**Hand-over note: tracked duct cleaning robot**

I visited a supplier that equips firms who clean kitchen exhaust ducts. Their crews still scrape by hand or send people inside. They want a tracked robot that washes the duct while the operator stands outside and drives it by video.

**Where it works**
- Ordinary steel ducts, sheet 1 mm or thicker, coated with grease, from 400 mm wide and 350 mm high. There is no room to turn round in the small ones.
- Slopes up to 60 degrees. It must stay where it is if the power fails.
- Access openings are 450 mm long. That is the limit on length, without tether and hoses.
- One person carries it on to the roof: 20 kg at most.
- It gets wet all over: IP66.

**What it does**
- Works up to 20 m from the opening, at 6 m/min or more.
- Sprays two liquids that must not mix, each at up to 20 bar, cold.
- Aims the spray over 120 degrees from side to side and 60 degrees up and down.
- Shows the operator the way ahead, the way back and the place being sprayed, with light.

**What it connects to**
- Their control box: a 24 V, 200 W supply, of which the robot may draw at most 160 W, through a tether with eight cores and a strength member. A dead robot is hauled out by that member, with up to 700 N.
- Two supply hoses with 3/8-inch quick plugs. Each drags with up to 70 N when all of it is out.
- Their stock of spray tips, which have 1/4-inch quick plugs.

**Volume and making**

200 a year. We would build it in our own sheet-metal and machining shop. Dedicated tools make sense only for pieces that we need by the thousand, and our deburring tumbler takes nothing longer than 300 mm.

---

**Grip on a greasy slope**

I budget 14.7 kg, but my sum of the assemblies comes to 16.9 kg, so I calculate with 166 N. At 60 degrees, 144 N pulls downhill and only 83 N presses on the sheet. With a friction of 0.2 on grease, weight alone grips with 17 N. The robot needs about 640 N more pressing it on (144/0.2 − 83).

Arms braced against the opposite wall would have to span every duct size and push that force into 1 mm sheet. Magnets under the hull must stay high enough to clear seams, and lose their pull over that gap. Magnets in the track itself stay 1.5 mm from the steel, so they go there.

Each track has 28 shoes, nine of them on the duct. I estimate 49 N a shoe on 1 mm sheet, or 880 N for eighteen. That grips with (880 + 83) × 0.2 = 193 N against 144.

**A hull between the tracks**

A hull on top of the tracks would stack 115 mm of track, 104 of hull and 166 of head and hose loops: 385 mm, over the 350 allowed. I put the hull between the tracks. It is 180 mm wide, and the robot measures 324 over its corner rollers, which run along the duct's walls.

The nose falls by 20 degrees from the deck. That opens the head camera's view of the floor, and lets the carrying handle stand below deck level.

**Shoes that must not peel**

The chain is 08B-1 with attachments on its outer links. A folded steel channel on each carries two 15 mm square magnets of opposite polarity and closes the magnetic circuit behind them. A hard rubber tread between them stands 1.5 mm proud, to grip and to keep the magnets off the sheet.

If the hull hung from the sprockets alone, it would lift the end shoes first and peel the track off one shoe at a time. So the chain's pins are extended, and acetal rails on both sides reach under them with 0.3 mm of play. The hull then hangs on the whole lower run. An acetal guide between the link plates takes the side load.

**Driving, and standing still without power**

The chain pulls at a radius of 40.6 mm. Climbing with both hoses dragging takes 144 + 140 = 284 N, or 5.8 N m a side before friction. Turning is harder: I estimate 6.1 N m for a pivot on dry sheet and 10.4 with the hoses in tow. A 24 V, 70 W worm gearmotor on each rear axle gives 12 N m at 27.5 rpm, which is 7 m/min, and 17 at its current limit.

A planetary gearmotor would need a brake to hold the slope; the worm locks itself. The price is that a dead robot skids out with its tracks locked. At 700 N that puts 14 N m on each worm on the level, and 17 down a 60 degree slope; each holds 30.

The sprockets overhang two 6804 bearings in a flanged housing, so they slide off outward for service. In reverse at 17 N m the front axle carries 840 N, and its outer bearing 840 × 27.3/12.3 = 1,860 N, against a static rating of about 2,300.

Driving at the rear keeps the lower run tight on the way in, so the tensioner works on the upper run. A sprung strut pulls an arm with a ten-tooth wheel. In reverse the upper run pulls, and the strut sets down solid after 2 mm.

**Aiming two jets**

The supply hoses end on the deck. Coupled to the head, one hose's 70 N at a tip 71.5 mm from the pan axis would ask 5 N m of the pan. With the hull towing them, the pan only bends two short loops. The head weighs about 1.4 kg; even with its centre 60 mm off an axis it needs 0.8 N m.

Pan is a worm gearmotor under the deck with a 32 to 64 spur pair, rated 2.5 N m. Tilt is a planetary gearmotor of the same rating, inside a sealed drum that is itself the tilt axis. Driving the tilt from below would take the spindle's 11 mm bore, which the head's four leads need. Between the end stops, knocks go through slip clutches, set at 3 N m for pan and 3.5 for tilt. Sensors read both angles after the clutches, so a slip loses no position.

**Leads and water**

With 120 degrees of pan the leads can twist, so there is no slip ring. Those in the spindle are potted and end in sockets on the yoke, where the head's own leads plug in. The shafts that leave the hull have lip seals, flanges have O-rings, and a membrane vent lets the hull breathe when cold water chills it. The tether's strength member pulls on an M8 eye. Two tapered ribs lead that pull to the hull's sides. Their worst section is halfway along: 350 N × 40 mm on 3 by 12 mm is 194 MPa, against a yield of about 205, without counting the wall's help. The nose has the same eye, boss and ribs, for a safety line.

**Two hundred robots, 11,200 shoes**

Only the shoes justify tools: a progressive die for the channels and a mould for the treads. The cover's gasket is cut from sheet by water jet. The hull, yoke, hood and brackets are 304 sheet, laser cut and folded, since they live in degreaser. Shafts are turned from 303, and housings from 6061, anodised. Strong alkaline degreasers attack anodising, and the zinc on chain and shoes, so the buyer must name both liquids before these finishes are released. Sheet pieces longer than the tumbler have their edges broken by brushing or on the mill.

Motors, chain, magnets, bearings, seals, cameras, lamps, couplings and hoses are bought.

**Building and opening it**

The hull is welded first, and its bosses are tapped afterwards. The deck plate and pan housing go in from below, then the axles as cartridges, the turret from above, and the control board on its tray. Each track is built on its frame; the chain gets its shoes on the bench and closes with a joining link. Head, hoses and bottom cover come last. The cover carries nothing, and the board's plugs face it. A worn tread comes off with one screw.

**Check against the brief**

The model that follows still lacks the changes asked for below; its release waits for all of them.

- **Size:** width and length are met, at 324 mm over the rollers and under 335 with the head swung out, of 400, and 410 long, of 450. The head rises to 303 mm, of 350; how far the hose loops rise as it tilts is to be tested, and if they pass 350 they must be laid lower.
- **Mass:** met at 16.9 kg, of 20, though 2.2 kg over my budget.
- **60 degrees, and holding without power:** by estimate the robot alone holds; to be tested. With both hoses dragging fully it needs a friction of 0.29, so on grease this is missed, and the crew must feed the hoses. It must also hang on a taut safety line from an upper opening, which carries the missing 284 − 193 = 91 N. If the tracks slip, the line may take all 284 N at once, which counts double: 568 N. The nose's eye bears that, being the same as the tail's for 700 N; in an M5 eye, with a ring of 3.2 mm wire, it would make some 450 MPa and bend the ring. The buyer has yet to say whether the crews can feed the hoses, and whether every steep duct has an upper opening.
- **Speed:** 7 m/min with the full 24 V at the motors. The voltage lost along 20 m of tether will slow a loaded climb. That loss has to be worked out from the resistance of the cores, which the buyer must state, and 6 m/min at full reach is then to be tested; hard turns are slower.
- **160 W:** met by the sum, and still to be tested. The controller holds the motors to 120 W, and lamps, cameras and logic may draw up to 22. A limit of 139 would miss by 1 W, while 120 + 22 = 142 W leaves room for errors in the current readings. At 3.9 A for 12 N m, a climb with both hoses takes 2 × 24 × 3.9 × 5.8/12 = 90 W before friction.
- **Aim:** met, at 60 degrees each way, and 15 down and 45 up from a rest position 2 degrees above level. With a chain worn by 2% the tensioner would stand 19 mm higher, and the tilt would have to stay above −8 degrees while a tip is over a track. So the chain is changed at 0.5%, when its 711 mm have grown by 3.6 and the tensioner's nut has been run on by 5. The tensioner takes up 0.57 mm for each millimetre that it rises, so it then stands 3.6/0.57 = 6 mm higher, of the 12 that are free under the tips.
- **Spray:** met for two separate lines, but missed for 20 bar. Their hoses are rated for 20 bar cold, without margin, and the clamped joints are to be tested. Nothing on the robot limits the pressure, so the supply must, with a relief valve in each line. The loops need crimped hoses rated above its full-flow pressure, which has to be worked out from the pumps' flow, and a test of how they bend.
- **Views:** met, one at a time, with three cameras and four lamps.
- **Connections:** met, with an eight-pole socket, two 3/8-inch inlets and two sockets for 1/4-inch tips.
- **20 m and IP66:** to be tested.
- **Hauling out:** met on level 1 mm sheet up to a friction of 0.67. Clean dry steel may exceed that, and thicker sheet, which the magnets grip harder, or a haul up a slope needs more pull. If tests on clean dry sheet of the thickest kind, level and sloping, take more than 700 N, the drives need a release that lets the tracks roll, on a slope only while a line from above holds the robot. A dead robot has no power for it, so the haul itself must trip it.

Other weak spots: the low roller brackets touch a sharp mitred rise of more than about 20 degrees before the tracks do, so steeper slopes need a rounded foot. At a sharp one the brief's 60 degrees are missed. For them the brackets must be raised, the hull's nose set back by a few millimetres and both eyes moved, and where all these can go has to be worked out together: the cover's front edge is 25 mm up and 49 ahead of the axle, where such a rise reaches (49 − 57.5 × tan 30°) × tan 60° = 27 mm, and the nose's eye is 39 up and 81 ahead, where it reaches 83. The handle is sized for 200 N, which covers carrying; pulling the robot off a duct by it may take 300 to 430 on 1 mm sheet, and more on thicker. That is too much for one person, so a wooden board comes with the robot, which must be driven or hauled on to it before it is lifted; handle and fixings must still be resized, with a margin, for the pull measured on the thickest duct. The side plates' round ends reach 44 mm from the axles. That covers the sprockets' teeth and leaves 3 mm under the chain's attachments; 40 mm would leave 7, and let a fingertip in. Between the shoes fingers can still reach the chain, and a guard over the shoes would trap them at its edge. Nor do guards fit over the tension wheels, where the lowered tips pass about 12 mm above a new chain and wear lifts it by up to 6. So the controller must run the drives only while the operator holds the stick, which the model doesn't specify yet, and the stop button must be pressed before anyone reaches for the robot.

design.py (build123d, millimetres) builds the pieces and their assembly, and ends with product, the parts list, where each made piece names the folder of its shop programs. Its other words: bodies: what moves as one, the first standing still; joins: how the copies of a body hold; joints: a tree, each at 0 in the pose drawn; stops: copies that meet at the end of a range; loops: pins that close a linkage; couples: gears, screws, belts and cables; rolls: how it runs on the floor; springs: their two ends; cables: drawn only; order: each copy with the way it comes from, and how far; show: about six seconds of the product at work; along: threaded on before the wire is fixed; slings: cloth or cord fast to two bodies; yearly: how many are made in a year; spec: the ratings, loads, sizes and flows of such a product; drives: what moves each axis; tools: tool points with their payload. Part 1 of 4:

FILE: design.py
"""Tracked duct washing robot with magnet shoes and a pan and tilt spray head."""

from math import acos, asin, atan2, cos, degrees, dist, pi, radians, sin, sqrt, tan

from build123d import *


SIDES = (1, -1)  # left, right; the nose points to -y
CLEAR = {3: 3.4, 4: 4.5, 5: 5.5, 8: 9}  # clearance holes
CORE = {3: 2.5, 4: 3.3, 5: 4.2, 8: 6.8}  # tapping drills
SINK = {3: 6.8, 4: 9.1, 5: 11.3}  # countersinks for ISO 10642
CLINCH_HOLE, WASHER_T = 4.2, 0.8  # for self-clinching nuts M3; washers M4
EDGE = 0.5  # lead-in chamfers
EDGE_BREAK = 0.3  # on the cut edges of sheet that is too long for the tumbler
LIP_CONE = 25  # degrees of the lead-in for a lip seal, DIN 3760

# Hull
HULL_W, HULL_FRONT, HULL_REAR, HULL_BOTTOM, DECK = 180, -162, 158, 29, 133
CREST_Y, SLOPE = -50, 20
NOSE_TOP = DECK - (CREST_Y - HULL_FRONT) * tan(radians(SLOPE))
SHELL_T, SHELL_R, CREST_R, SIDE_T = 1.5, 6, 30, 2  # thicknesses
HULL_MID, HULL_L = (HULL_FRONT + HULL_REAR) / 2, HULL_REAR - HULL_FRONT
WALL_OUT, WALL_IN = HULL_W / 2, HULL_W / 2 - SIDE_T
RIM_T, RIM_W = 4, 9
GASKET_T, GASKET_SET, GASKET_HOLE, COVER_T = 4, 2.5, 6, 1.2  # a spacer at each screw sets the squeeze
COVER_TOP = HULL_BOTTOM - GASKET_SET
RIM_X, RIM_Y = WALL_IN - RIM_W / 2, HULL_L / 2 - SHELL_T - RIM_W / 2
GASKET_OUT, GASKET_IN = (HULL_W - 1, HULL_L, 2), (2 * RIM_X - RIM_W - 2, 2 * RIM_Y - RIM_W - 2, 4)  # width, length, corners
COVER_SCREWS = [(s * RIM_X, k * 48) for s in SIDES for k in range(-3, 4)] + [(k * 50, s * RIM_Y) for s in SIDES for k in (-1, 0, 1)]
DECK_SCREWS = [(s * 71, y) for s in SIDES for y in (-22, 28, 53, 90)]
NOSE_LAMP, NOSE_CAMERA, EYE = (-53, 68), (46, 68), (0, 43)  # x, z; the eye takes a safety line, which may catch the robot with 568 N
REAR_CAMERA, REAR_LAMP, SOCKET, VENT = (0, 110), (28, 110), (62, 110), (-62, 110)
TOW_EYE = (0, 62)  # takes the tether's strength member, by which a dead robot is skidded out with up to 700 N
PANEL_HOLE, SOCKET_HOLE = 12.5, 20.5  # lamps, cameras and vent have M12 stems, whose holes and nuts pass an M8 plug
LAMP_STEM, CAMERA_STEM, SOCKET_STEM, VENT_STEM = 14, 16, 14, 10
SOCKET_FLAT, SOCKET_POLES = 9.4, 8  # a flat in its hole keeps the socket from turning
PANEL_RING, SOCKET_RING = 13.5, 22  # O-rings under the flanges
BLIND_D, BLIND_L, BLIND_TAP, BLIND_FLANGE, BLIND_FLANGE_T = 12, 15, 10, 24, 3  # blind bosses behind the handle
TOW_BOSS_D, TOW_BOSS_L, TOW_TAP = 16, 22, 14
RIB_T, RIB_ROOT, RIB_END = 3, 18, 6  # two ribs lead each eye's pull from its boss to the hull's sides

# Handle, in the plane of the slope
HANDLE_Y, HANDLE_SPAN, HANDLE_D, HANDLE_R = -114, 106, 8, 10
HANDLE_TOE, HANDLE_FLAT, HANDLE_KNEE, HANDLE_LEG, HANDLE_RISE = 12.5, 18, 20.5, 29, 53
FOOT_T, FOOT_W, FOOT_TAPER = 0.4 * HANDLE_D, 1.96 * HANDLE_D, 1.2 * HANDLE_D  # pressed cold, which hardens the feet

# Chain ISO 606 08B-1 with K1 attachments on the outer links
PITCH, LINKS, ROLLER_D, INNER_W, LINK_T, LINK_H = 12.7, 56, 8.51, 7.75, 1.6, 11.8
PLATFORM, K1_SPAN, K1_W, K1_REACH = 8.9, 25.4, 11.4, 18
K1_COLLAR, K1_COLLAR_H = 5.6, 0.8  # the attachments are drawn and tapped M4, so that no nut passes under the rails
CHAIN_PIN_D, CHAIN_PIN_L = 4.45, 23  # the pins are extended on both sides, for the rails
JOINING_LINK, JOINING_CLIP = 42, (9, 0.8)  # which link it is; its clip's height and thickness
TEETH, WHEEL_TEETH, TOOTH_W, TOOTH_H, SEAT_R = 20, 10, 7.2, 2.5, 4.35
GAP_FORM, FLANK_L = {TEETH: (128, 28), WHEEL_TEETH: (124, 15)}, 5  # tooth gaps ISO 606: the roller seat's angle and the flank's radius; the flank runs out past the tip
SPROCKET_R, WHEEL_R = (PITCH / 2 / sin(pi / n) for n in (TEETH, WHEEL_TEETH))
SHOE_PHASE = 21  # the foremost shoe stands so many degrees above the axle

# Shoes: each pulls about 49 N on 1 mm sheet, the eighteen on the duct 880 N
SHOE_L, SHOE_W, SHOE_T, SHOE_R, SHOE_GUARD = 41, 18.6, 1.5, 0.8, 0.5  # the channel's legs stand so far above the magnets, and guard them
MAGNET_W, MAGNET_T, HEAD_SUNK = 15, 5, 0.9
TREAD_W, TREAD_T, TREAD_RECESS = 10.2, 6.5, 5.8  # 90 Shore A: pull and weight take 0.15 of its 1.5 above the magnets
TREAD_BUSH, COLLAR_H = (3.2, 6, 3), 1.3  # bore, outside, length; the collar of the thread

# Track frames
TRACK_X, AXLE_Y = 117, 112.5
AXLE_Z = SPROCKET_R + PLATFORM + SHOE_T + TREAD_T
PLATE_R, INNER_T, PLATE_X, PLATE_T = 40, 3, 131.5, 2.5
GUARD_R = 44  # the side plate's ends cover the sprockets' teeth, and keep fingers from the chain there
FRAME_X = WALL_OUT + INNER_T
ROD_Y, ROD_Z, ROD_D, ROD_L, ROD_TAP = 66, 25, 9.95, PLATE_X - FRAME_X, 10
RODS = [(y, z) for z in (ROD_Z, -ROD_Z) for y in (-ROD_Y, ROD_Y)]
STUDS, STUD_SINK = [(y, z) for z in (18, -10) for y in (-38, 38)], 8.6
WINDOW_L, WINDOW_H, WINDOW_Z = 60, 18, (25, -21)
EYE_HOLE, ARC_R, ARC_W, ARC_SPAN = 15, 22.5, 5, 50
CHEVRONS, CHEVRON_PITCH, CHEVRON_W, CHEVRON_H, CHEVRON_SWEEP = 8, 18.5, 8.5, 27, 9.5
GUIDE_T, GUIDE_TOP, GUIDE_HOLE, GUIDE_EDGE = TOOTH_W, 8, 10.1, 0.8  # the guide takes the chain's side load
GUIDE_PLAY = 0.3  # of the lower run, between the guide on its rollers and the lips under its pins
GUIDE_FOOT = SPROCKET_R - ROD_Z - ROLLER_D / 2 - GUIDE_PLAY
CLIP_GROOVE, CLIP_W = 8, 1.05  # DIN 6799 clips; rails and guide lie between them and the side plate

# Chain rails, whose lips let the hull hang on the magnets of the lower run. They reach round both sprockets, and take the pins in while the teeth hold them
RAIL_T, RAIL_STEP, RAIL_CHEEK = 10.8, 5.7, 2  # thick at the rods and pads, beside the link plates and beside the pins
RAIL_BACK, RAIL_TOP, RAIL_HOLE, RAIL_INSIDE = PLATE_X - TRACK_X, 7, 10.1, 25.5
RAIL_LIP, RAIL_ROOF, WORN_PLAY = 2, 3.5, 0.8  # round the sprockets the lip leaves room for a chain that has worn by 2%
RAIL_WRAP, RAIL_FLARE, RAIL_BEVEL = 65, 10, 4.5  # degrees from the sprocket's bottom to the mouth, and of its flare; the lead-in from the side
PAD_R, PAD_W, PAD_ARC = 30.75, 5.5, (30, 42)  # a thrust pad leads a corner roller's push from the side plate into the sprocket's web and the axle
RELIEF_W, RELIEF_DEPTH = 4, 1  # for the tips of the roller brackets' screws
PIN_LINE = ROD_Z - SPROCKET_R  # of the lower run, from the lower rods
LIP_TOP = PIN_LINE - CHAIN_PIN_D / 2 - GUIDE_PLAY

# Corner rollers
BRACKET_T, BRACKET_Z, BRACKET_H, BRACKET_L = 3, 20, 14, 58
BRACKET_Y, BRACKET_PITCH, BRACKET_SCREW_Z = (-109, 101), 24, 29
ROLLER_OUT, ROLLER_AHEAD = 18, 56
TYRE_D, TYRE_H, TYRE_R, TYRE_LIP, TYRE_GAP = 20, 9, 2.5, 2, 2
ROLLER_BEARING, TYRE_BORE = (6, 13, 5), 12.91  # 686 2RS, stainless; the tyre's lip and the bracket keep it on

# Axle cartridges, measured outward from the hull's side
AXLE_BEARING, AXLE_SEAL = (20, 32, 7), (18, 28, 5)  # 6804; DIN 3760: the bearing passes over the seal's land without touching it
LAND_START = 16  # where the land's cone begins
HOUSING_D, HOUSING_T, BOSS_D, BOSS_END, SPIGOT_D, SPIGOT_L, BOLT_SQUARE = 63, 6, 38, 22.5, 36, 3.8, 34
BEARING_Z = (-SPIGOT_L, 8.5)
GROOVE_W, GROOVE_DEPTH, CORD = 2, 1.15, 1.5  # O-rings of 1.5 mm
FACE_SQUARE, FACE_CORNER = 44, 5  # an O-ring 52 x 1.5 runs outside the four screws
SEAT_D, COLLAR_D, HUB_D, HUB_L, DRIVE_END, SHAFT_TAP = 14, 23, 26, 16, -40, 11
SPROCKET_Z = TRACK_X - TOOTH_W / 2 - WALL_OUT
SHAFT_END = SPROCKET_Z + HUB_L - 0.4
WEB_HOLE, WEB_PCD, WEB_HOLES = 13, 41, 7
KEY_W, KEY_DEPTH, KEYWAY_TO = 5, 3, 9.3  # DIN 6885
SPROCKET_KEY, MOTOR_KEY = (SPROCKET_Z + 8.5, 14), (-23, 28)  # middle, length
SPROCKET_KEYWAY = (SPROCKET_KEY[0] + KEY_W / 2, SPROCKET_KEY[1] + KEY_W)  # open at the shaft's end
CAP_W, CAP_T, CAP_R, RECESS_D, RECESS = 46, 8, 5, 26, 3
REGISTER = 2  # cap and gearbox are centred on the housing's spigot, and shut its bearings in with 0.2 of float
GEARBOX_W, WORM_OFFSET, MOTOR_D, MOTOR_L, OUTPUT_D = 46, 25, 45, 78, 24

# Tensioners
# A strut pulls the arm's leg aft. Its spring's 90 N hold 138 N in a new chain; its nut would be run on by 18 mm as the chain wore by 2%, and 92 N be left then.
# The hump would rise by 19 mm meanwhile, into the way of the lowered tips. So the chain is changed at 0.5%, when the nut has been run on by 5 mm and the hump has risen by 6.
# A harder pull in reverse sets the spring's guide down on the post, with 1.3 mm of chain paid out.
ARM_L, ARM_T, ARM_GAP, ARM_BOSS, ARM_END, ARM_HOLE, LEG_L, LEG_ANGLE = 48, 3, 15, 9.5, 8, 13, 33, -105
PIN_D, ARM_PIN_BORE, WHEEL_BORE, WHEEL_HUB, WHEEL_L = 7.9, 5.1, 8, 16, ARM_GAP - 0.4
SLEEVE_D, SLEEVE_BORE, SLEEVE_SPIGOT, SLEEVE_PLAY = 16, 10.15, 12.8, 0.4
SLEEVE_L = (TRACK_X - ARM_GAP / 2 - ARM_T - FRAME_X - SLEEVE_PLAY, PLATE_X - TRACK_X - ARM_GAP / 2 - ARM_T - SLEEVE_PLAY)
POST_AT, POST_D, POST_L, POST_FLAT, POST_FLAT_L, FORK_W, FORK_DEPTH = (-12, 5), 18, 33, 4, 18, 8, 13  # the strut drops into its fork
SPRING_D, SPRING_WIRE, SPRING_COILS, SPRING_FREE, SPRING_L = 15, 1.8, 11, 61, 36
BLOCK_W, BLOCK_BACK, BLOCK_END, BLOCK_BORE = 14, 6.5, 16, 8
ADJUSTER_L, ADJUSTER_IN, ADJUSTER_GAP = 90, 10, 2  # the gap is set with the chain on, and again as it wears; that brings the spring back to its length
STEM_D, STEM_BORE, STEM_FLANGE = 10.5, 5.3, 2.5  # the spring's guide

# Pan unit
PAN_Y, PAN_RANGE, SPINDLE_HOLE = 48, 60, 35.5
DECK_IN = DECK - SHELL_T
DECK_PLATE_W, DECK_PLATE_L, DECK_PLATE_T = 154, 128, 6
DECK_SEAT, DECK_SEAT_D = 5.5, 62.4  # the plate is faced to this thickness under the housing's flange, which sets the O-ring's squeeze
DECK_PLATE_Y, PLATE_UNDER = (DECK_SCREWS[0][1] + DECK_SCREWS[-1][1]) / 2 - PAN_Y, DECK_IN - DECK_PLATE_T
PAN_BEARING, PAN_SEAL = (20, 32, 7), (25, 32, 4)  # 6804; DIN 3760
PAN_LAND_START = 22.5  # where the cone for the seal begins
PAN_BODY_D, PAN_FLANGE_D, PAN_FLANGE_T, PAN_HOUSING_L, PAN_PCD, PAN_LAND, PAN_SPACER_L = 44, 62, 9, 26.5, 54, 29, 5
PAN_NECK = 35  # it holds the lip seal flush with the deck, so that no water stands on it
PAN_RING, PAN_CORD, PAN_GROOVE_W, PAN_GROOVE_DEPTH = 36, 2.5, 3, 2  # O-ring 36 x 2.5 round the neck: housing and deck touch only on its dry side
PAN_FOOT = DECK_IN - PAN_HOUSING_L
PAN_SHOULDER = PAN_FOOT + 2 * PAN_BEARING[2] + PAN_SPACER_L
ENCODER_T, ENCODER_HUB, ENCODER_PCD, ENCODER_TAP = 6, 7, 38, 8
CLUTCH_D, CLUTCH_BORE, CLUTCH_T, LINING_T, TAB_W, TAB_DEPTH, TAB_KEYWAY, TAB_KEYWAY_DEPTH = 44, 20.2, 3, 1, 5.8, 2.2, 6, 2.5
FINGER_W, FINGER_T, FINGER_R, FINGER_ANGLE = 8, 5, 41, 48
STOP_D, STOP_L, STOP_TAP, STOP_R, STOP_ANGLE = 10, 31.5, 10, 36.5, 125
MODULE, PAN_TEETH, PINION_TEETH, GEAR_W, BACKLASH = 1, 64, 32, 8, 0.08
PAN_CENTRES = MODULE * (PAN_TEETH + PINION_TEETH) / 2
PINION_HUB, PINION_L, PINION_SCREW = 18, 14, 11
STOP_WASHER_Z = PAN_FOOT - ENCODER_HUB - FINGER_T
GEAR_Z = STOP_WASHER_Z - LINING_T - GEAR_W
TAB_WASHER_Z = GEAR_Z - LINING_T - CLUTCH_T
DISC_D, DISC_BORE, DISC_T, DISC_FITTED, DISCS = 36.6, 20.4, 0.5, 0.7, 3  # nested, they press with 325 N, and 6% less after 0.2 of wear
DISC_H, LOCK_NUT_H = DISC_FITTED + (DISCS - 1) * DISC_T, 9.6
PAN_MOTOR_T, PAN_MOTOR_SCREWS = 25, [(x, y) for x in (-9, 24) for y in (-9, 9)]  # the threads lie in its output face
PAN_SHAFT, PAN_FLAT, PAN_SHAFT_L = 6, 0.5, 18.5
MOTOR_POST_D, MOTOR_POST_L, MOTOR_POSTS = 8, 28, [(-23, 6), (-23, -16), (37, -22)]
MOTOR_PLATE_T, MOTOR_PLATE = 3, [(-29, -22, 5), (43, -29, 5), (43, -10, 5), (30, 14, 5), (-29, 14, 5)]
MESH_HOLE, SHAFT_HOLE = 5.5, 10  # the plate shifts under its screws to set the backlash
PAN_MOTOR_Z = PLATE_UNDER - MOTOR_POST_L
SPINDLE_D, SPINDLE_FLANGE, SPINDLE_T, SPINDLE_L, SPINDLE_BORE, SPINDLE_PCD = 20, 44, 4, 71, 11, 32
SPINDLE_THREAD, SPINDLE_KEYWAY, PILOT_D, PILOT_L = 13, 32, 17.7, 2.5
PLUG_D, PLUG_DEPTH, PLUG_FUNNEL, PLUG_CROWN = 12, 14, 1.5, 0.5  # the leads are potted in its mouth, to above the rim
LEAD_D, LAMP_LEAD_D, LEAD_BEND, LEAD_TURN, LEAD_FANS = 2.8, 2.2, 9, (-1, -2), (125, 102, 78, 55)  # they lie side by side, and fan out aft from that y and z
HEAD_LEADS = {"right head lamp": (-4.2, LAMP_LEAD_D), "tilt motor": (-1.5, LEAD_D), "head camera": (1.5, LEAD_D), "left head lamp": (4.2, LAMP_LEAD_D)}  # x in the spindle, diameter

# Yoke, with the sockets for the head's leads on its tail
YOKE_Z, YOKE_T, YOKE_W, YOKE_L, YOKE_H, YOKE_R, YOKE_HOLE = 138, 3, 115, 47, 50, 12, 18
TAIL_W, TAIL_L, TAIL_H = 92, 38, 22
HEAD_SOCKETS, HEAD_SOCKET_HOLE = [((k - 1.5) * 13, 13) for k in range(len(HEAD_LEADS))], 8.2  # x, z: one for each lead
HEAD_SOCKET_BACK, HEAD_PLUG_END = 13, 28
TAIL_GROMMETS, TAIL_GROMMET_HOLE = [(s * 36.5, 13) for s in SIDES], 11  # they pass a plug, and hold the leads 9 mm under the lowest place of the hood's edge

# Inlets, on the deck: the hull tows the supply hoses, and the two hose loops give for pan and tilt
INLET_X, INLET_Y, INLET_Z, INLET_SCREWS = 18.5, 141, 154, [(s * 25, 136) for s in SIDES]
INLET_T, INLET_W, INLET_FOOT, INLET_WINGS, INLET_WAIST, INLET_TOP = 2.5, 64, 30, 76, 145, 168
INLET_HOLE = 6.8  # clears the foot of a weld stud
ELBOW_W, ELBOW_PORT, ELBOW_BACK, ELBOW_R, ELBOW_EDGE = 24, 16, 9.5, 5, 0.8
G_D, G_PITCH, G_CORE, G_HOLE, G_DEPTH = 13.16, 1.337, 11.8, 13.5, 10  # ISO 228 G1/4

# Head, measured from the tilt axis
TILT_Z, TILT_POSE, TILT_RANGE = 173, 2, [-15, 45]
HOOD_W, HOOD_FRONT, HOOD_REAR, HOOD_TOP, HOOD_H, HOOD_T, HOOD_ARCH = 100, -109, 48, 40, 24, 1.5, 23
HOOD_SCREWS, HOOD_VENTS = [(s * 41, y) for s in SIDES for y in (-16, 16)], [(0, -28), (0, 28)]
FLOOR_FROM, FLOOR_TO, FLOOR_H = -103, -34, 20.5
LAMP_X, FACE_Z = 35, 27.5
NOZZLE_X, NOZZLE_Y, NOZZLE_Z, NOZZLE_T, NOZZLE_R, NOZZLE_FOOT = 71.5, -88, FACE_Z, 2.5, 11, 15
NOZZLE_SCREWS = [(NOZZLE_Y + 10, NOZZLE_Z + k * 4) for k in SIDES]
LEAD_CLIP, CLIP_TAB, CLIP_T, CLIP_L = (0, -44), 8.5, 0.8, 9  # P-clips: from the bore to the hole, the band's thickness and its width
LEAD_CLIP_BORE, TETHER_CLIP_BORE, LEAD_CLIP_STUD = 6.4, 7.5, (LEAD_CLIP[0] + CLIP_TAB, LEAD_CLIP[1])
DRUM_D, DRUM_T, DRUM_X, DRUM_SEAT, DRUM_MOUTH = 50, 1.5, 33, 47.4, 7
END_R, END_T, END_W, END_SPIGOT, END_POCKET, END_FLOOR, MOTOR_FLOOR = 26, 14, 44, 6, 38, 5.5, 4
TILT_GEARS, TILT_CAN, TILT_PILOT, TILT_PCD, TILT_COUNTERBORE = (36, 45), (33, 28), 22, 28, 3.5  # four planetary stages and their motor: across, long
TILT_SHAFT, TILT_FLAT, TILT_SHAFT_L, SHAFT_FIT = 8, 1, 15, 0.04
BUSH_D, BUSH_BORE, BUSH_L, BUSH_FLANGE, BUSH_T = 20, 18, 3, 22, 1
RING_CONE, RING_CONE_L, RING_THROAT_R = 20, 1.2, 1  # lead-ins for the hub's O-ring in bush and motor cap, ISO 3601-2: degrees, length, the round into the sealing bore
RING_MOUTH_R = BUSH_BORE / 2 + RING_CONE_L * tan(radians(RING_CONE))
TILT_HUB_D, TILT_JOURNAL, TILT_HUB_L, IDLE_HUB_L, TILT_PLAY, HUB_GROOVE_Z = 27, 17.9, 9, 5, 0.3, -8
SLIP_RING, SLIP_SLEEVE_L, HUB_FLOOR = (12, 14, 10), 13, 4.3  # a tolerance ring between the motor's sleeve and the hub is the tilt's clutch
SENSOR_D, SENSOR_T, SENSOR_MAGNET, GLUE_GAP = 20, 3, (6, 3), 0.1  # reads the magnet in the idle hub through the end cap's floor
CHEEK_SQUARE = 15
GROMMET_HOLE, GROMMET_AT = 6, (-3, 40)
DRUM_PLUG, DRUM_PLUG_X, DRUM_PLUG_TURN = (4.5, 7, 11), -21, 20  # motor and sensor plug into the tilt lead on the motor's can, where it is dry: high, wide, long
DOWEL_D, DOWEL_HOLE, DOWEL_L, DOWEL_IN, DOWEL_R, OVERRUN = 6, 5.98, 12, 6, 21, 2  # a dowel meets two pins, so many degrees past the range
CHEEK_X = YOKE_W / 2 - YOKE_T
TILT_HUB_T = CHEEK_X - DRUM_X - END_T - BUSH_T - TILT_PLAY
HOSE_D, HOSE_BORE, HOSE_GRIP = 10, 6, 20
HOSE_R, HOSE_KNEE, HOSE_RISE, HOSE_LOOP = 36, -7, 262, [(77, 76, 261), (69, 97, 293), (42, 127, 295)]

# Board tray: the pan gears lie over it and the leads are clipped under it. The board hangs under it too, with its plugs toward the cover, which carries nothing
BOARD_W, BOARD_L, BOARD_T, BOARD_Y, STANDOFF_L = 150, 110, 1.6, -75, 8
BOARD_HOLES = [(x, y) for x in (-70, 0, 70) for y in (-50, 50)]
TRAY_T, TRAY_W, TRAY_L, TONGUE_W, TONGUE_END, TRAY_HOLE = 2, 156, 114, 76, 100, 35
TRAY_WINDOWS, TRAY_WINDOW = [(s * 34, BOARD_Y - 2) for s in SIDES], (54, 68, 8)  # width, length, corners
TRAY_POSTS, TRAY_POST_L = [(s * 25, 90) for s in SIDES], 50
LUGS, LUG_T, LUG_W = [(s * 73, -78) for s in SIDES], 3, 14
TRAY_TOP = PLATE_UNDER - TRAY_POST_L
TRAY_Z, BOARD_Z = TRAY_TOP - TRAY_T, TRAY_TOP - STANDOFF_L
HEAD_CLIP, LINK_CLIPS, POWER_CLIPS, ENCODER_CLIP = (0, 10), [(-26, 76), (-26, 26)], [(26, 76), (26, 26)], (-44, 16)  # the last under the deck plate
PLUGS = {"power": (-14, 48), "left drive": (-52, 48), "right drive": (52, 48), "pan motor": (-33, 48), "tilt motor": (15, 48), "pan encoder": (31, 48),  # on the board, whose x is the robot's -x
         "link": (68, 2), "rear camera": (68, -16), "head camera": (68, -32), "nose camera": (-46, -48),
         "rear lamp": (-68, 2), "left head lamp": (-68, -12), "right head lamp": (-68, -26), "nose lamp": (53, -48)}


# ---------------------------------------------------------------- sketches


def polar(r, angle, about=(0, 0)):
    return about[0] + r * cos(radians(angle)), about[1] + r * sin(radians(angle))


def toward(a, b, length):
    return tuple(p + (q - p) * length / dist(a[:2], b[:2]) for p, q in zip(a[:2], b[:2]))


def chamfered(corners):
    """The corners (r, z) of a turned section; a third number breaks that corner."""
    points = []
    for k, corner in enumerate(corners):
        beside = corners[k - 1], corners[(k + 1) % len(corners)]
        points += [toward(corner, other, corner[2]) for other in beside] if len(corner) > 2 else [corner]
    return points


def outline(corners, plane=Plane.XY):
    """A polygon; a third number rounds that corner."""
    with BuildSketch(plane) as sketch:
        with BuildLine():
            Polyline([c[:2] for c in corners], close=True)
        make_face()
        for x, y, r in (c for c in corners if len(c) > 2):
            fillet(sketch.vertices().sort_by_distance((x, y, 0))[0], r)
    return sketch.sketch


def section(corners):
    return outline(chamfered(corners), Plane.XZ)


def angle_section(t, r, leg, foot, plane):
    """An L of sheet whose outer corner is the plane's origin."""
    return outline([(0, 0, r + t), (foot, 0), (foot, t), (t, t, r), (t, leg), (0, leg)], plane)


def channel_section(t, r, width, leg, plane):
    """A U of sheet that stands on the plane's origin."""
    w = width / 2
    return outline([(-w, 0, r + t), (w, 0, r + t), (w, leg), (w - t, leg), (w - t, t, r), (t - w, t, r), (t - w, leg), (-w, leg)], plane)


def hull_section(inset):
    """The hull seen from the side, as (y, z), so far under its skin."""
    drop = inset * tan(radians(45 - SLOPE / 2))
    return [(HULL_FRONT + inset, HULL_BOTTOM), (HULL_REAR - inset, HULL_BOTTOM), (HULL_REAR - inset, DECK - inset, SHELL_R + SHELL_T - inset),
            (CREST_Y + inset * tan(radians(SLOPE / 2)), DECK - inset, CREST_R + SHELL_T - inset), (HULL_FRONT + inset, NOSE_TOP - drop, SHELL_R + SHELL_T - inset)]


def tooth_gap(teeth):
    """The curve of one gap of a sprocket, on +x, as three arcs of three points: flank, roller seat, flank."""
    r, (seat_angle, flank_r) = PITCH / 2 / sin(pi / teeth), GAP_FORM[teeth]
    centre = polar(SEAT_R + flank_r, 180 - seat_angle / 2, (r, 0))
    flank = [polar(flank_r, degrees(along / flank_r) - seat_angle / 2, centre) for along in (FLANK_L, FLANK_L / 2, 0)]
    other = [(x, -y) for x, y in reversed(flank)]
    return flank, [flank[-1], (r - SEAT_R, 0), other[0]], other


def sprocket_gaps(teeth):
    arcs = tooth_gap(teeth)
    with BuildSketch() as gap:
        with BuildLine():
            for arc in arcs:
                ThreePointArc(*arc)
            Polyline(arcs[2][2], (arcs[0][0][0] + 2, 0), arcs[0][0])
        make_face()
    return [Rot(0, 0, k * 360 / teeth) * gap.face() for k in range(teeth)]


def gear_outline(teeth):
    """Involute teeth of 20 degrees, the first on +x."""
    r = MODULE * teeth / 2
    base, root, tip = r * cos(radians(20)), r - 1.25 * MODULE, r + MODULE
    involute = lambda at: (roll := sqrt(max((at / base) ** 2 - 1, 0))) - atan2(roll, 1)
    half = lambda at: degrees((pi * MODULE - 2 * BACKLASH) / 4 / r + involute(r) - involute(at))
    with BuildSketch() as sketch:
        with BuildLine():
            for k in range(teeth):
                mid, step = k * 360 / teeth, 360 / teeth
                for way in SIDES:
                    ThreePointArc(*(polar(at, mid + way * half(at)) for at in (root, r, tip)))
                ThreePointArc(*(polar(tip, mid + way * half(tip)) for way in (-1, 0, 1)))
                ThreePointArc(polar(root, mid + half(root)), polar(root, mid + step / 2), polar(root, mid + step - half(root)))
        make_face()
    return sketch.sketch


def flatted_bore(d, flat):
    """The corners of the bore for a motor's shaft, whose flat lies toward +x."""
    r = (d + SHAFT_FIT) / 2
    corner = degrees(acos((r - flat) / r))
    return [polar(r, corner + k * (180 - corner) / 16) for k in range(33)]


def flatted_sketch(d, flat):
    corners = flatted_bore(d, flat)
    with BuildSketch() as sketch:
        with BuildLine():
            ThreePointArc(corners[0], corners[len(corners) // 2], corners[-1])
            Line(corners[-1], corners[0])
        make_face()
    return sketch.sketch


def square(side):
    return [(x * side / 2, y * side / 2) for x in SIDES for y in SIDES]


def bolt_circle(d, count=4, first=45):
    return [polar(d / 2, first + k * 360 / count) for k in range(count)]


# ---------------------------------------------------------------- the run of the chain, as (y, z)

PIVOT = (-ROD_Y, AXLE_Z + ROD_Z)


def chain_pins(arm_angle):
    """Pins a pitch apart, from the foremost shoe over the tension wheel and back along the floor; and by how much they overrun the loop."""
    wheels = [((-AXLE_Y, AXLE_Z), SPROCKET_R), (polar(ARM_L, arm_angle, PIVOT), WHEEL_R), ((AXLE_Y, AXLE_Z), SPROCKET_R)]
    leave = [(degrees(atan2(b[1] - a[1], b[0] - a[0]) + asin((rb - ra) / dist(a, b))) + 270) % 360 - 180 for (a, ra), (b, rb) in zip(wheels, wheels[1:])] + [-90]
    first = 180 - SHOE_PHASE + 180 / TEETH
    wraps = [(wheels[0], first, leave[0]), (wheels[1], leave[0], leave[1]), (wheels[2], leave[1], leave[2]), (wheels[0], 270, leave[0])]

    def point(t):
        """Each whole step of t is a wrap or a free run."""
        k = min(int(t // 2), 3)
        (centre, r), start, end = wraps[k]
        if t - 2 * k <= 1 or k == 3:
            return polar(r, start + (end - start) * (t - 2 * k), centre)
        (other, r_other), meet, _ = wraps[k + 1]
        a, b = polar(r, end, centre), polar(r_other, meet, other)
        return toward(a, b, dist(a, b) * (t - 2 * k - 1))

    pins, t = [point(0)], 0
    for _ in range(LINKS):
        for step in (0.1 / 2**k for k in range(24)):
            while dist(point(t + step), pins[-1]) < PITCH:
                t += step
        pins.append(point(t))
    return pins[:-1], first - (270 + (leave[0] - 270) * (t - 6))


def taut_angle():
    """The angle at which the tension arm closes the loop."""
    low, high = 15, 40
    for _ in range(22):
        mid = (low + high) / 2
        low, high = (mid, high) if chain_pins(mid)[1] > 0 else (low, mid)
    return low


ARM_ANGLE = taut_angle()
PINS = chain_pins(ARM_ANGLE)[0]
LINK_PLACES = [((a[0] + b[0]) / 2, (a[1] + b[1]) / 2, degrees(atan2(b[1] - a[1], b[0] - a[0]))) for a, b in zip(PINS, PINS[1:] + PINS[:1])]
WHEEL_AT, LEG_AT, SPRING_POST = polar(ARM_L, ARM_ANGLE, PIVOT), polar(LEG_L, ARM_ANGLE + LEG_ANGLE, PIVOT), (POST_AT[0], AXLE_Z + POST_AT[1])
STRUT_ANGLE = degrees(atan2(SPRING_POST[1] - LEG_AT[1], SPRING_POST[0] - LEG_AT[0]))
on_strut = lambda x: polar(x, STRUT_ANGLE, LEG_AT)
SPRING_SEAT = dist(LEG_AT, SPRING_POST) + POST_FLAT
SPRING_ENDS = on_strut(SPRING_SEAT), on_strut(SPRING_SEAT + SPRING_L)
ARM_TRAVEL = degrees(ADJUSTER_GAP / LEG_L)


def mesh_angle(centre):
    """The turn that seats the nearest roller in a wheel at that centre."""
    y, z = min(PINS, key=lambda pin: dist(pin, centre))
    return degrees(atan2(z - centre[1], y - centre[0]))


# ---------------------------------------------------------------- turned sections, as (r, z)

BEARING_END = BEARING_Z[1] + AXLE_BEARING[2]
SEAL_Z = BOSS_END - AXLE_SEAL[2]
AXLE_SEAT_R, JOURNAL_R, PAN_SEAT_R = (AXLE_BEARING[1] + 0.01) / 2, (AXLE_BEARING[0] + 0.01) / 2, (PAN_BEARING[1] - 0.01) / 2  # H7, k5, M7; bearings 2RS, C3
cone_length = lambda start, d: (d - start) / 2 / tan(radians(LIP_CONE))
HOUSING_SECTION = [(AXLE_SEAT_R, -SPIGOT_L, EDGE), (SPIGOT_D / 2 - 0.1, -SPIGOT_L, EDGE), (SPIGOT_D / 2 - 0.1, 0), (HOUSING_D / 2, 0, EDGE), (HOUSING_D / 2, HOUSING_T, EDGE),
                   (BOSS_D / 2, HOUSING_T), (BOSS_D / 2, BOSS_END, 1), (AXLE_SEAL[1] / 2, BOSS_END, EDGE), (AXLE_SEAL[1] / 2, SEAL_Z), (RECESS_D / 2, SEAL_Z), (RECESS_D / 2, BEARING_END), (AXLE_SEAT_R, BEARING_END)]
SHAFT_OUTER = [(JOURNAL_R, -SPIGOT_L, EDGE), (JOURNAL_R, BEARING_Z[0] + AXLE_BEARING[2]), (COLLAR_D / 2, BEARING_Z[0] + AXLE_BEARING[2]), (COLLAR_D / 2, BEARING_Z[1]), (JOURNAL_R, BEARING_Z[1]),
               (JOURNAL_R, BEARING_END), (AXLE_SEAL[0] / 2, BEARING_END + 1.5), (AXLE_SEAL[0] / 2, SPROCKET_Z - cone_length(LAND_START, AXLE_SEAL[0])), (LAND_START / 2, SPROCKET_Z),
               (SEAT_D / 2 - 0.01, SPROCKET_Z), (SEAT_D / 2 - 0.01, SHAFT_END, EDGE), (0, SHAFT_END)]
IDLER_SHAFT_SECTION = [(0, -SPIGOT_L), *SHAFT_OUTER]
DRIVE_SHAFT_SECTION = [(0, DRIVE_END), (SEAT_D / 2 - 0.01, DRIVE_END, EDGE), (SEAT_D / 2 - 0.01, -SPIGOT_L), *SHAFT_OUTER]
SPROCKET_SECTION = [(SEAT_D / 2, 0, 0.3), (SPROCKET_R + TOOTH_H, 0, 1), (SPROCKET_R + TOOTH_H, TOOTH_W, 1), (HUB_D / 2, TOOTH_W), (HUB_D / 2, HUB_L, EDGE), (SEAT_D / 2, HUB_L, 0.3)]
WHEEL_SECTION = [(WHEEL_BORE / 2, -WHEEL_L / 2, 0.3), (WHEEL_HUB / 2, -WHEEL_L / 2), (WHEEL_HUB / 2, -TOOTH_W / 2), (WHEEL_R + TOOTH_H, -TOOTH_W / 2, 1), (WHEEL_R + TOOTH_H, TOOTH_W / 2, 1),
                 (WHEEL_HUB / 2, TOOTH_W / 2), (WHEEL_HUB / 2, WHEEL_L / 2), (WHEEL_BORE / 2, WHEEL_L / 2, 0.3)]
pillar = lambda d, length: [(0, 0), (d / 2, 0, EDGE), (d / 2, length, EDGE), (0, length)]
ROD_SECTION, MOTOR_POST_SECTION, STOP_SECTION = pillar(ROD_D, ROD_L), pillar(MOTOR_POST_D, MOTOR_POST_L), pillar(STOP_D, STOP_L)
HANDLE_BOSS_SECTION = [(0, 0), (BLIND_FLANGE / 2, 0), (BLIND_FLANGE / 2, BLIND_FLANGE_T, EDGE), (BLIND_D / 2, BLIND_FLANGE_T), *pillar(BLIND_D, BLIND_L)[2:]]
TOW_BOSS_SECTION = pillar(TOW_BOSS_D, TOW_BOSS_L)
CLIP_Z = 2 * TRACK_X - PLATE_X - FRAME_X - CLIP_W
POST_SECTION = pillar(POST_D, POST_L)
STEM_L = STEM_FLANGE + SPRING_L - ADJUSTER_GAP
SPRING_GUIDE_SECTION = [(STEM_BORE / 2, 0), (SPRING_D / 2, 0, 0.3), (SPRING_D / 2, STEM_FLANGE), (STEM_D / 2, STEM_FLANGE), (STEM_D / 2, STEM_L, 0.3), (STEM_BORE / 2, STEM_L)]
PIN_SECTION = [(ARM_PIN_BORE / 2, 0), (PIN_D / 2, 0, 0.3), (PIN_D / 2, ARM_GAP, 0.3), (ARM_PIN_BORE / 2, ARM_GAP)]
SLEEVE_SECTIONS = [[(SLEEVE_BORE / 2, -length, 0.3), (SLEEVE_D / 2, -length, EDGE), (SLEEVE_D / 2, 0), (SLEEVE_SPIGOT / 2, 0), (SLEEVE_SPIGOT / 2, ARM_T, 0.3), (SLEEVE_BORE / 2, ARM_T, 0.3)] for length in SLEEVE_L]
TYRE_SECTION = [(5.25, 0), (TYRE_D / 2, 0), (TYRE_D / 2, TYRE_H), (TYRE_BORE / 2, TYRE_H, EDGE), (TYRE_BORE / 2, TYRE_LIP), (5.25, TYRE_LIP)]
ROLLER_SEAT, PIN_BORE = TYRE_GAP + TYRE_LIP, 4.1
ROLLER_POST_SECTION = [(PIN_BORE / 2, 0), (4, 0, 0.3), (4, ROLLER_SEAT), (ROLLER_BEARING[0] / 2, ROLLER_SEAT), (ROLLER_BEARING[0] / 2, ROLLER_SEAT + ROLLER_BEARING[2] - 0.1, 0.3), (PIN_BORE / 2, ROLLER_SEAT + ROLLER_BEARING[2] - 0.1)]
PAN_FLANGE_Z = PAN_HOUSING_L - DECK_SEAT - PAN_FLANGE_T
PAN_HOUSING_SECTION = [(PAN_SEAT_R, 0, EDGE), (PAN_BODY_D / 2, 0, EDGE), (PAN_BODY_D / 2, PAN_FLANGE_Z), (PAN_FLANGE_D / 2, PAN_FLANGE_Z, EDGE), (PAN_FLANGE_D / 2, PAN_FLANGE_Z + PAN_FLANGE_T, EDGE),
                       (PAN_BODY_D / 2 - 0.1, PAN_FLANGE_Z + PAN_FLANGE_T), (PAN_BODY_D / 2 - 0.1, PAN_HOUSING_L, EDGE), (PAN_NECK / 2, PAN_HOUSING_L),
                       (PAN_NECK / 2, PAN_HOUSING_L + SHELL_T, 0.3), (PAN_SEAT_R, PAN_HOUSING_L + SHELL_T, EDGE), (PAN_SEAT_R, PAN_BEARING[2] + PAN_SPACER_L), (PAN_LAND / 2, PAN_BEARING[2] + PAN_SPACER_L), (PAN_LAND / 2, PAN_BEARING[2]), (PAN_SEAT_R, PAN_BEARING[2])]
SPINDLE_SECTION = [(SPINDLE_BORE / 2, -SPINDLE_L, EDGE), (SPINDLE_D / 2, -SPINDLE_L, 0.8), (SPINDLE_D / 2, PAN_SHOULDER - YOKE_Z), (PAN_LAND_START / 2, PAN_SHOULDER - YOKE_Z),
                   (PAN_SEAL[0] / 2, PAN_SHOULDER - YOKE_Z + cone_length(PAN_LAND_START, PAN_SEAL[0])), (PAN_SEAL[0] / 2, -SPINDLE_T),
                   (SPINDLE_FLANGE / 2, -SPINDLE_T, EDGE), (SPINDLE_FLANGE / 2, 0, EDGE), (PILOT_D / 2, 0), (PILOT_D / 2, PILOT_L, EDGE), (PLUG_D / 2, PILOT_L, PLUG_FUNNEL), (PLUG_D / 2, -PLUG_DEPTH), (SPINDLE_BORE / 2, -PLUG_DEPTH)]
PAN_SPACER_SECTION = [(SPINDLE_D / 2 + 0.05, 0, 0.3), (11.75, 0), (11.75, PAN_SPACER_L), (SPINDLE_D / 2 + 0.05, PAN_SPACER_L, 0.3)]
PAN_WHEEL_SECTION = [(SPINDLE_D / 2 + 0.03, 0, EDGE), (MODULE * (PAN_TEETH / 2 + 1), 0), (MODULE * (PAN_TEETH / 2 + 1), GEAR_W), (SPINDLE_D / 2 + 0.03, GEAR_W, EDGE)]
PINION_DRILL, SLEEVE_DRILL = PAN_SHAFT - 2 * PAN_FLAT, TILT_SHAFT - 2 * TILT_FLAT  # before broaching
PINION_SECTION = [(PINION_DRILL / 2, 0, 0.8), (MODULE * (PINION_TEETH / 2 + 1), 0), (MODULE * (PINION_TEETH / 2 + 1), GEAR_W), (PINION_HUB / 2, GEAR_W), (PINION_HUB / 2, PINION_L, EDGE), (PINION_DRILL / 2, PINION_L, 0.8)]
BUSH_SECTION = [(BUSH_BORE / 2, -BUSH_L), (BUSH_D / 2 + 0.03, -BUSH_L, 0.3), (BUSH_D / 2 + 0.03, 0), (BUSH_FLANGE / 2, 0), (BUSH_FLANGE / 2, BUSH_T), (RING_MOUTH_R, BUSH_T), (BUSH_BORE / 2, BUSH_T - RING_CONE_L)]
hub_outside = lambda length: [(TILT_JOURNAL / 2, -length, 0.4), (TILT_JOURNAL / 2, 0), (TILT_HUB_D / 2, 0, EDGE), (TILT_HUB_D / 2, TILT_HUB_T, EDGE), (0, TILT_HUB_T)]
TILT_HUB_SECTION = [(SLIP_RING[1] / 2, -TILT_HUB_L, EDGE), *hub_outside(TILT_HUB_L), (0, HUB_FLOOR), (SLIP_RING[1] / 2, HUB_FLOOR)]
MAGNET_HOLE = SENSOR_MAGNET[0] + GLUE_GAP
IDLE_HUB_SECTION = [(MAGNET_HOLE / 2, -IDLE_HUB_L), *hub_outside(IDLE_HUB_L), (0, SENSOR_MAGNET[1] - IDLE_HUB_L), (MAGNET_HOLE / 2, SENSOR_MAGNET[1] - IDLE_HUB_L)]
SLIP_SLEEVE_SECTION = [(SLEEVE_DRILL / 2, 0), (SLIP_RING[0] / 2, 0, EDGE), (SLIP_RING[0] / 2, SLIP_SLEEVE_L, EDGE), (SLEEVE_DRILL / 2, SLIP_SLEEVE_L)]
DRUM_BORE = DRUM_D - 2 * DRUM_T
DRUM_END = [(DRUM_D / 2, DRUM_X), (DRUM_SEAT / 2, DRUM_X, EDGE), (DRUM_SEAT / 2, DRUM_X - DRUM_MOUTH), (DRUM_BORE / 2, DRUM_X - DRUM_MOUTH)]
DRUM_SECTION = DRUM_END + [(r, -z, *edge) for r, z, *edge in reversed(DRUM_END)]

SLOPE_PLANE = Plane((0, HANDLE_Y, DECK - (CREST_Y - HANDLE_Y) * tan(radians(SLOPE))), (1, 0, 0), (0, -sin(radians(SLOPE)), cos(radians(SLOPE))))
FRONT_PLANE, REAR_PLANE = Plane.XZ.offset(-HULL_FRONT), Plane.XZ.offset(SHELL_T - HULL_REAR)


# ---------------------------------------------------------------- hull


def make_hull_shell():
    with BuildPart() as shell:
        extrude(outline(hull_section(0), Plane.YZ), HULL_W / 2, both=True)
        chamfer([edge for edge in shell.faces().filter_by(Axis.X).edges() if edge.center().Z > HULL_BOTTOM + 1], EDGE_BREAK)
        extrude(outline(hull_section(SHELL_T), Plane.YZ), HULL_W / 2, both=True, mode=Mode.SUBTRACT)
        deck = Plane.XY.offset(DECK)
        for plane, spots, d in ((FRONT_PLANE, [NOSE_LAMP, NOSE_CAMERA], PANEL_HOLE), (FRONT_PLANE, [EYE], CLEAR[8]),
                                (REAR_PLANE, [REAR_CAMERA, REAR_LAMP, VENT], PANEL_HOLE), (REAR_PLANE, [TOW_EYE], CLEAR[8]), (deck, DECK_SCREWS, CLEAR[5]),
                                (deck, [(0, PAN_Y)], SPINDLE_HOLE), (deck, [(x, PAN_Y + y) for x, y in bolt_circle(PAN_PCD)], CLEAR[4]),
                                (SLOPE_PLANE, [(s * HANDLE_SPAN / 2, 0) for s in SIDES], CLEAR[5])):
            with Locations(plane), Locations(*spots):
                Hole(d / 2, SHELL_T + 1)
        with BuildSketch(REAR_PLANE):
            with Locations(SOCKET):
                Circle(SOCKET_HOLE / 2)
                with Locations((0, SOCKET_FLAT)):
                    Rectangle(SOCKET_HOLE, SOCKET_HOLE, align=(Align.CENTER, Align.MIN), mode=Mode.SUBTRACT)
        extrude(amount=-SHELL_T, mode=Mode.SUBTRACT)
    return shell.part


def make_hull_side():
    with BuildPart() as side:
        extrude(outline(hull_section(SHELL_T)), SIDE_T)
        with Locations((-AXLE_Y, AXLE_Z), (AXLE_Y, AXLE_Z)):
            Hole(SPIGOT_D / 2)
            with Locations(*square(BOLT_SQUARE)):
                Hole(CLEAR[4] / 2)
    return side.part


def tapped_pillar(corners, d, depth, ends, drilled):
    """A turned piece with a blind thread at each of the ends."""
    with BuildPart() as piece:
        revolve(section(corners), Axis.Z)
        with Locations(*[(0, 0, z) for z in ends]):
            Hole(d / 2, depth)
            Hole(CORE[d] / 2, depth + drilled)
    return piece.part


def make_handle_boss():
    return tapped_pillar(HANDLE_BOSS_SECTION, 5, BLIND_TAP, [0], 2.4)


def make_tow_boss():
    return tapped_pillar(TOW_BOSS_SECTION, 8, TOW_TAP, [0], 3.75)


def make_tow_rib():
    """Its origin is where the boss's axis meets the wall."""
    with BuildPart() as rib:
        extrude(outline([(TOW_BOSS_D / 2, 0), (TOW_BOSS_D / 2, -RIB_ROOT), (WALL_IN, -RIB_END), (WALL_IN, 0)]), RIB_T / 2, both=True)
    return rib.part


def make_hull_rim():
    with BuildPart() as rim:
        with BuildSketch():
            Rectangle(2 * RIM_X + RIM_W, 2 * RIM_Y + RIM_W)
            RectangleRounded(2 * RIM_X - RIM_W, 2 * RIM_Y - RIM_W, 4, mode=Mode.SUBTRACT)
        extrude(amount=RIM_T)
        with Locations(*COVER_SCREWS):
            Hole(2)
    return rim.part


def make_gasket():
    with BuildPart() as gasket:
        with BuildSketch():
            RectangleRounded(*GASKET_OUT)
            RectangleRounded(*GASKET_IN, mode=Mode.SUBTRACT)
        extrude(amount=GASKET_T)
        with Locations(*COVER_SCREWS):
            Hole(GASKET_HOLE / 2)
    return gasket.part


def make_bottom_cover():
    with BuildPart() as cover:
        with BuildSketch():
            RectangleRounded(HULL_W - 1, HULL_L - 1, 2)
        extrude(amount=COVER_T)
        with Locations(*COVER_SCREWS):
            Hole(CLEAR[4] / 2)
    return cover.part


HANDLE_BAR = polar(HANDLE_LEG, 180 - HANDLE_RISE, (-HANDLE_KNEE, HANDLE_D / 2))

def make_handle():
    x, z, heel = HANDLE_SPAN / 2, HANDLE_D / 2, HANDLE_TOE - HANDLE_FLAT
    with BuildPart() as handle:
        with BuildLine() as path:
            FilletPolyline((x, heel - FOOT_TAPER, z), (x, -HANDLE_KNEE, z), (x, *HANDLE_BAR), (-x, *HANDLE_BAR), (-x, -HANDLE_KNEE, z), (-x, heel - FOOT_TAPER, z), radius=HANDLE_R)
        with BuildSketch(Plane.XZ.offset(FOOT_TAPER - heel)):
            with Locations((x, z)):
                Circle(z)
        sweep(path=path.wire())
        for s in SIDES:
            with BuildSketch(Plane.XZ.offset(FOOT_TAPER - heel)):
                with Locations((s * x, z)):
                    Circle(z)
            with BuildSketch(Plane.XZ.offset(-heel)) as foot:
                with Locations((s * x, FOOT_T / 2)):
                    Rectangle(FOOT_W, FOOT_T)
            loft()
            extrude(foot.sketch, -HANDLE_FLAT)
            with Locations((s * x, 0)):
                Hole(CLEAR[5] / 2, HANDLE_D)
    return handle.part


STANDOFFS = [(x, BOARD_Y + y) for x, y in BOARD_HOLES]
clip_turn = lambda x: 180 * (x > 0)  # the tabs point to the middle
CLIP_STUDS = [polar(CLIP_TAB, clip_turn(x), (x, y)) for x, y in (HEAD_CLIP, *LINK_CLIPS, *POWER_CLIPS)]


def make_board_tray():
    front, rear = BOARD_Y - TRAY_L / 2, BOARD_Y + TRAY_L / 2
    half = [(TRAY_W / 2, front, 5), (TRAY_W / 2, rear, 5), (TONGUE_W / 2, rear, 5), (TONGUE_W / 2, TONGUE_END, 8)]
    with BuildPart() as tray:
        extrude(outline(half + [(-x, y, r) for x, y, r in reversed(half)]), TRAY_T, dir=(0, 0, 1))
        with BuildSketch():
            with Locations(*TRAY_WINDOWS):
                RectangleRounded(*TRAY_WINDOW)
        extrude(amount=TRAY_T, mode=Mode.SUBTRACT)
        for d, spots in ((TRAY_HOLE, [(0, PAN_Y)]), (CLEAR[4], LUGS + TRAY_POSTS), (CLINCH_HOLE, STANDOFFS), (3, CLIP_STUDS)):
            with Locations(*spots):
                Hole(d / 2)
    return tray.part


def make_tray_lug():
    """Its origin is its thread; the hull's side lies toward +x."""
    root, w = WALL_IN - LUGS[0][0], LUG_W / 2
    with BuildPart() as lug:
        extrude(outline([(-w, -w, 5), (root, -w), (root, w), (-w, w, 5)]), LUG_T, dir=(0, 0, 1))
        Hole(2)
    return lug.part


def make_board():
    with BuildPart() as board:
        with BuildSketch():
            Rectangle(BOARD_W, BOARD_L)
        extrude(amount=BOARD_T)
        with Locations(*BOARD_HOLES):
            Hole(1.6)
    return board.part


# ---------------------------------------------------------------- axles


def make_bearing_housing():
    with BuildPart() as housing:
        revolve(section(HOUSING_SECTION), Axis.Z)
        with BuildSketch():
            RectangleRounded(FACE_SQUARE + GROOVE_W, FACE_SQUARE + GROOVE_W, FACE_CORNER + GROOVE_W / 2)
            RectangleRounded(FACE_SQUARE - GROOVE_W, FACE_SQUARE - GROOVE_W, FACE_CORNER - GROOVE_W / 2, mode=Mode.SUBTRACT)
        extrude(amount=GROOVE_DEPTH, mode=Mode.SUBTRACT)
        with Locations(*square(BOLT_SQUARE)):
            Hole(CLEAR[4] / 2)
    return housing.part


def axle_shaft(corners, keys):
    with BuildPart() as shaft:
        revolve(section(corners), Axis.Z)
        with BuildSketch(Plane.YZ.offset(SEAT_D / 2 - KEY_DEPTH)):
            for middle, length in keys:
                with Locations((0, middle)):
                    SlotOverall(length, KEY_W, rotation=90)
        extrude(amount=KEY_DEPTH, mode=Mode.SUBTRACT)
        with Locations((0, 0, SHAFT_END)):
            Hole(2.5, SHAFT_TAP)
            Hole(2.1, SHAFT_TAP + 2)
    return shaft.part


def make_drive_shaft():
    return axle_shaft(DRIVE_SHAFT_SECTION, [SPROCKET_KEYWAY, MOTOR_KEY])


def make_idler_shaft():
    return axle_shaft(IDLER_SHAFT_SECTION, [SPROCKET_KEYWAY])


def make_bearing_cap():
    with BuildPart() as cap:
        with BuildSketch():
            RectangleRounded(CAP_W, CAP_W, CAP_R)
        extrude(amount=-CAP_T)
        CounterBoreHole(RECESS_D / 2, SPIGOT_D / 2, REGISTER, RECESS)
        with Locations(*square(BOLT_SQUARE)):
            Hole(2)
    return cap.part


def make_sprocket():
    with BuildPart() as sprocket:
        revolve(section(SPROCKET_SECTION), Axis.Z)
        extrude(sprocket_gaps(TEETH), TOOTH_W, dir=(0, 0, 1), mode=Mode.SUBTRACT)
        Box(KEYWAY_TO, KEY_W, HUB_L, align=(Align.MIN, Align.CENTER, Align.MIN), mode=Mode.SUBTRACT)
        with Locations(*bolt_circle(WEB_PCD, WEB_HOLES, 180)):
            Hole(WEB_HOLE / 2)
    return sprocket.part


# ---------------------------------------------------------------- track frames

BRACKET_SCREWS = [(y + k * BRACKET_PITCH, BRACKET_SCREW_Z - AXLE_Z) for y in BRACKET_Y for k in (-1, 0, 1)]
POST_HOLES = [(s * POST_AT[0], POST_AT[1]) for s in SIDES]  # one for each side of the robot


def make_inner_plate():
    with BuildPart() as plate:
        with BuildSketch():
            SlotCenterToCenter(2 * AXLE_Y, 2 * PLATE_R)
            with Locations(*[(0, z) for z in WINDOW_Z]):
                SlotOverall(WINDOW_L, WINDOW_H, mode=Mode.SUBTRACT)
        extrude(amount=-INNER_T)
        with Locations((-AXLE_Y, 0), (AXLE_Y, 0)):
            Hole(HOUSING_D / 2 + 0.5)
        with Locations(*STUDS):
            CounterSinkHole(CLEAR[5] / 2, STUD_SINK / 2, counter_sink_angle=90)
        with Locations(*RODS, *POST_HOLES):
            CounterSinkHole(CLEAR[4] / 2, SINK[4] / 2, counter_sink_angle=90)
    return plate.part


def make_side_plate():
    back, tip, high = -(CHEVRON_W + CHEVRON_SWEEP) / 2, (CHEVRON_W + CHEVRON_SWEEP) / 2, CHEVRON_H / 2
    with BuildPart() as plate:
        with BuildSketch():
            SlotCenterToCenter(2 * AXLE_Y, 2 * PLATE_R)
            with Locations((-AXLE_Y, 0), (AXLE_Y, 0)):
                Circle(GUARD_R)
                Circle(EYE_HOLE / 2, mode=Mode.SUBTRACT)
                with PolarLocations(0, 4):
                    SlotArc(Edge.make_circle(ARC_R, start_angle=-ARC_SPAN / 2, end_angle=ARC_SPAN / 2), ARC_W, mode=Mode.SUBTRACT)
            with GridLocations(CHEVRON_PITCH, 0, CHEVRONS, 1):
                Polygon((back, -high), (back + CHEVRON_W, -high), (tip, 0), (back + CHEVRON_W, high), (back, high), (tip - CHEVRON_W, 0), align=None, mode=Mode.SUBTRACT)
        extrude(amount=PLATE_T)
        with Locations(*RODS):
            Hole(CLEAR[4] / 2)
        with Locations(*BRACKET_SCREWS):
            Hole(1.5)
    return plate.part


def make_spacer_rod():
    with BuildPart() as rod:
        add(tapped_pillar(ROD_SECTION, 4, ROD_TAP, [0, ROD_L], 2))
        with BuildSketch(Plane.XY.offset(CLIP_Z)):
            Circle(ROD_D)
            Circle(CLIP_GROOVE / 2, mode=Mode.SUBTRACT)
        extrude(amount=CLIP_W, mode=Mode.SUBTRACT)
    return rod.part


GUIDE_END = ROD_Y + GUIDE_TOP
GUIDE_OUTLINE = [(x * GUIDE_END, y, GUIDE_TOP) for x, y in ((-1, -GUIDE_FOOT), (1, -GUIDE_FOOT), (1, GUIDE_TOP), (-1, GUIDE_TOP))]


def make_chain_guide():
    with BuildPart() as guide:
        extrude(outline(GUIDE_OUTLINE), GUIDE_T)
        chamfer(guide.faces().filter_by(Axis.Z).edges(), GUIDE_EDGE)
        with Locations((-ROD_Y, 0), (ROD_Y, 0)):
            Hole(GUIDE_HOLE / 2)
    return guide.part


round_axle = lambda r, angle: polar(r, angle - 90, (AXLE_Y, ROD_Z))  # in a rail, so many degrees on from the sprocket's bottom
RAIL_FOOT = LIP_TOP - RAIL_LIP
RAIL_OUTSIDE = ROD_Z - RAIL_FOOT
RELIEF_Y, RELIEF_X = BRACKET_SCREW_Z - AXLE_Z + ROD_Z, [pick(abs(x) for x, y in BRACKET_SCREWS) for pick in (min, max)]


def rail_outline():
    shoulder = -degrees(acos((ROD_Z - RAIL_TOP) / RAIL_INSIDE))
    with BuildSketch() as sketch:
        with BuildLine():
            Line((0, RAIL_FOOT), round_axle(RAIL_OUTSIDE, 0))
            ThreePointArc(*(round_axle(RAIL_OUTSIDE, angle) for angle in (0, RAIL_WRAP / 2, RAIL_WRAP)))
            Line(round_axle(RAIL_OUTSIDE, RAIL_WRAP), round_axle(RAIL_INSIDE, RAIL_WRAP))
            ThreePointArc(*(round_axle(RAIL_INSIDE, angle) for angle in (RAIL_WRAP, 0, shoulder)))
            Line(round_axle(RAIL_INSIDE, shoulder), (0, RAIL_TOP))
            mirror(about=Plane.YZ)
        make_face()
    return sketch.sketch


def rail_way():
    """The groove for the pins, which runs out past both mouths."""
    lip, roof, flare, end = SPROCKET_R + CHAIN_PIN_D / 2 + WORN_PLAY, SPROCKET_R - RAIL_ROOF, RAIL_WRAP - RAIL_FLARE, RAIL_WRAP + RAIL_FLARE
    with BuildSketch() as sketch:
        with BuildLine():
            Polyline((0, LIP_TOP), (ROD_Y, LIP_TOP), round_axle(lip, 0))
            ThreePointArc(*(round_axle(lip, angle) for angle in (0, flare / 2, flare)))
            Polyline(round_axle(lip, flare), round_axle(lip / cos(radians(end - flare)), end), round_axle(roof, end))
            ThreePointArc(*(round_axle(roof, angle) for angle in (end, end / 2, 0)))
            Line(round_axle(roof, 0), (0, ROD_Z - roof))
            mirror(about=Plane.YZ)
        make_face()
    return sketch.sketch


def rail_islands():
    """The bosses on the rods, and the thrust pads."""
    with BuildSketch() as sketch:
        with Locations((ROD_Y, 0)):
            Circle(RAIL_TOP)
        with Locations((AXLE_Y, ROD_Z)):
            SlotArc(Edge.make_circle(PAD_R, start_angle=PAD_ARC[0] - 90, end_angle=PAD_ARC[1] - 90), PAD_W)
        mirror(about=Plane.YZ)
    return sketch.sketch
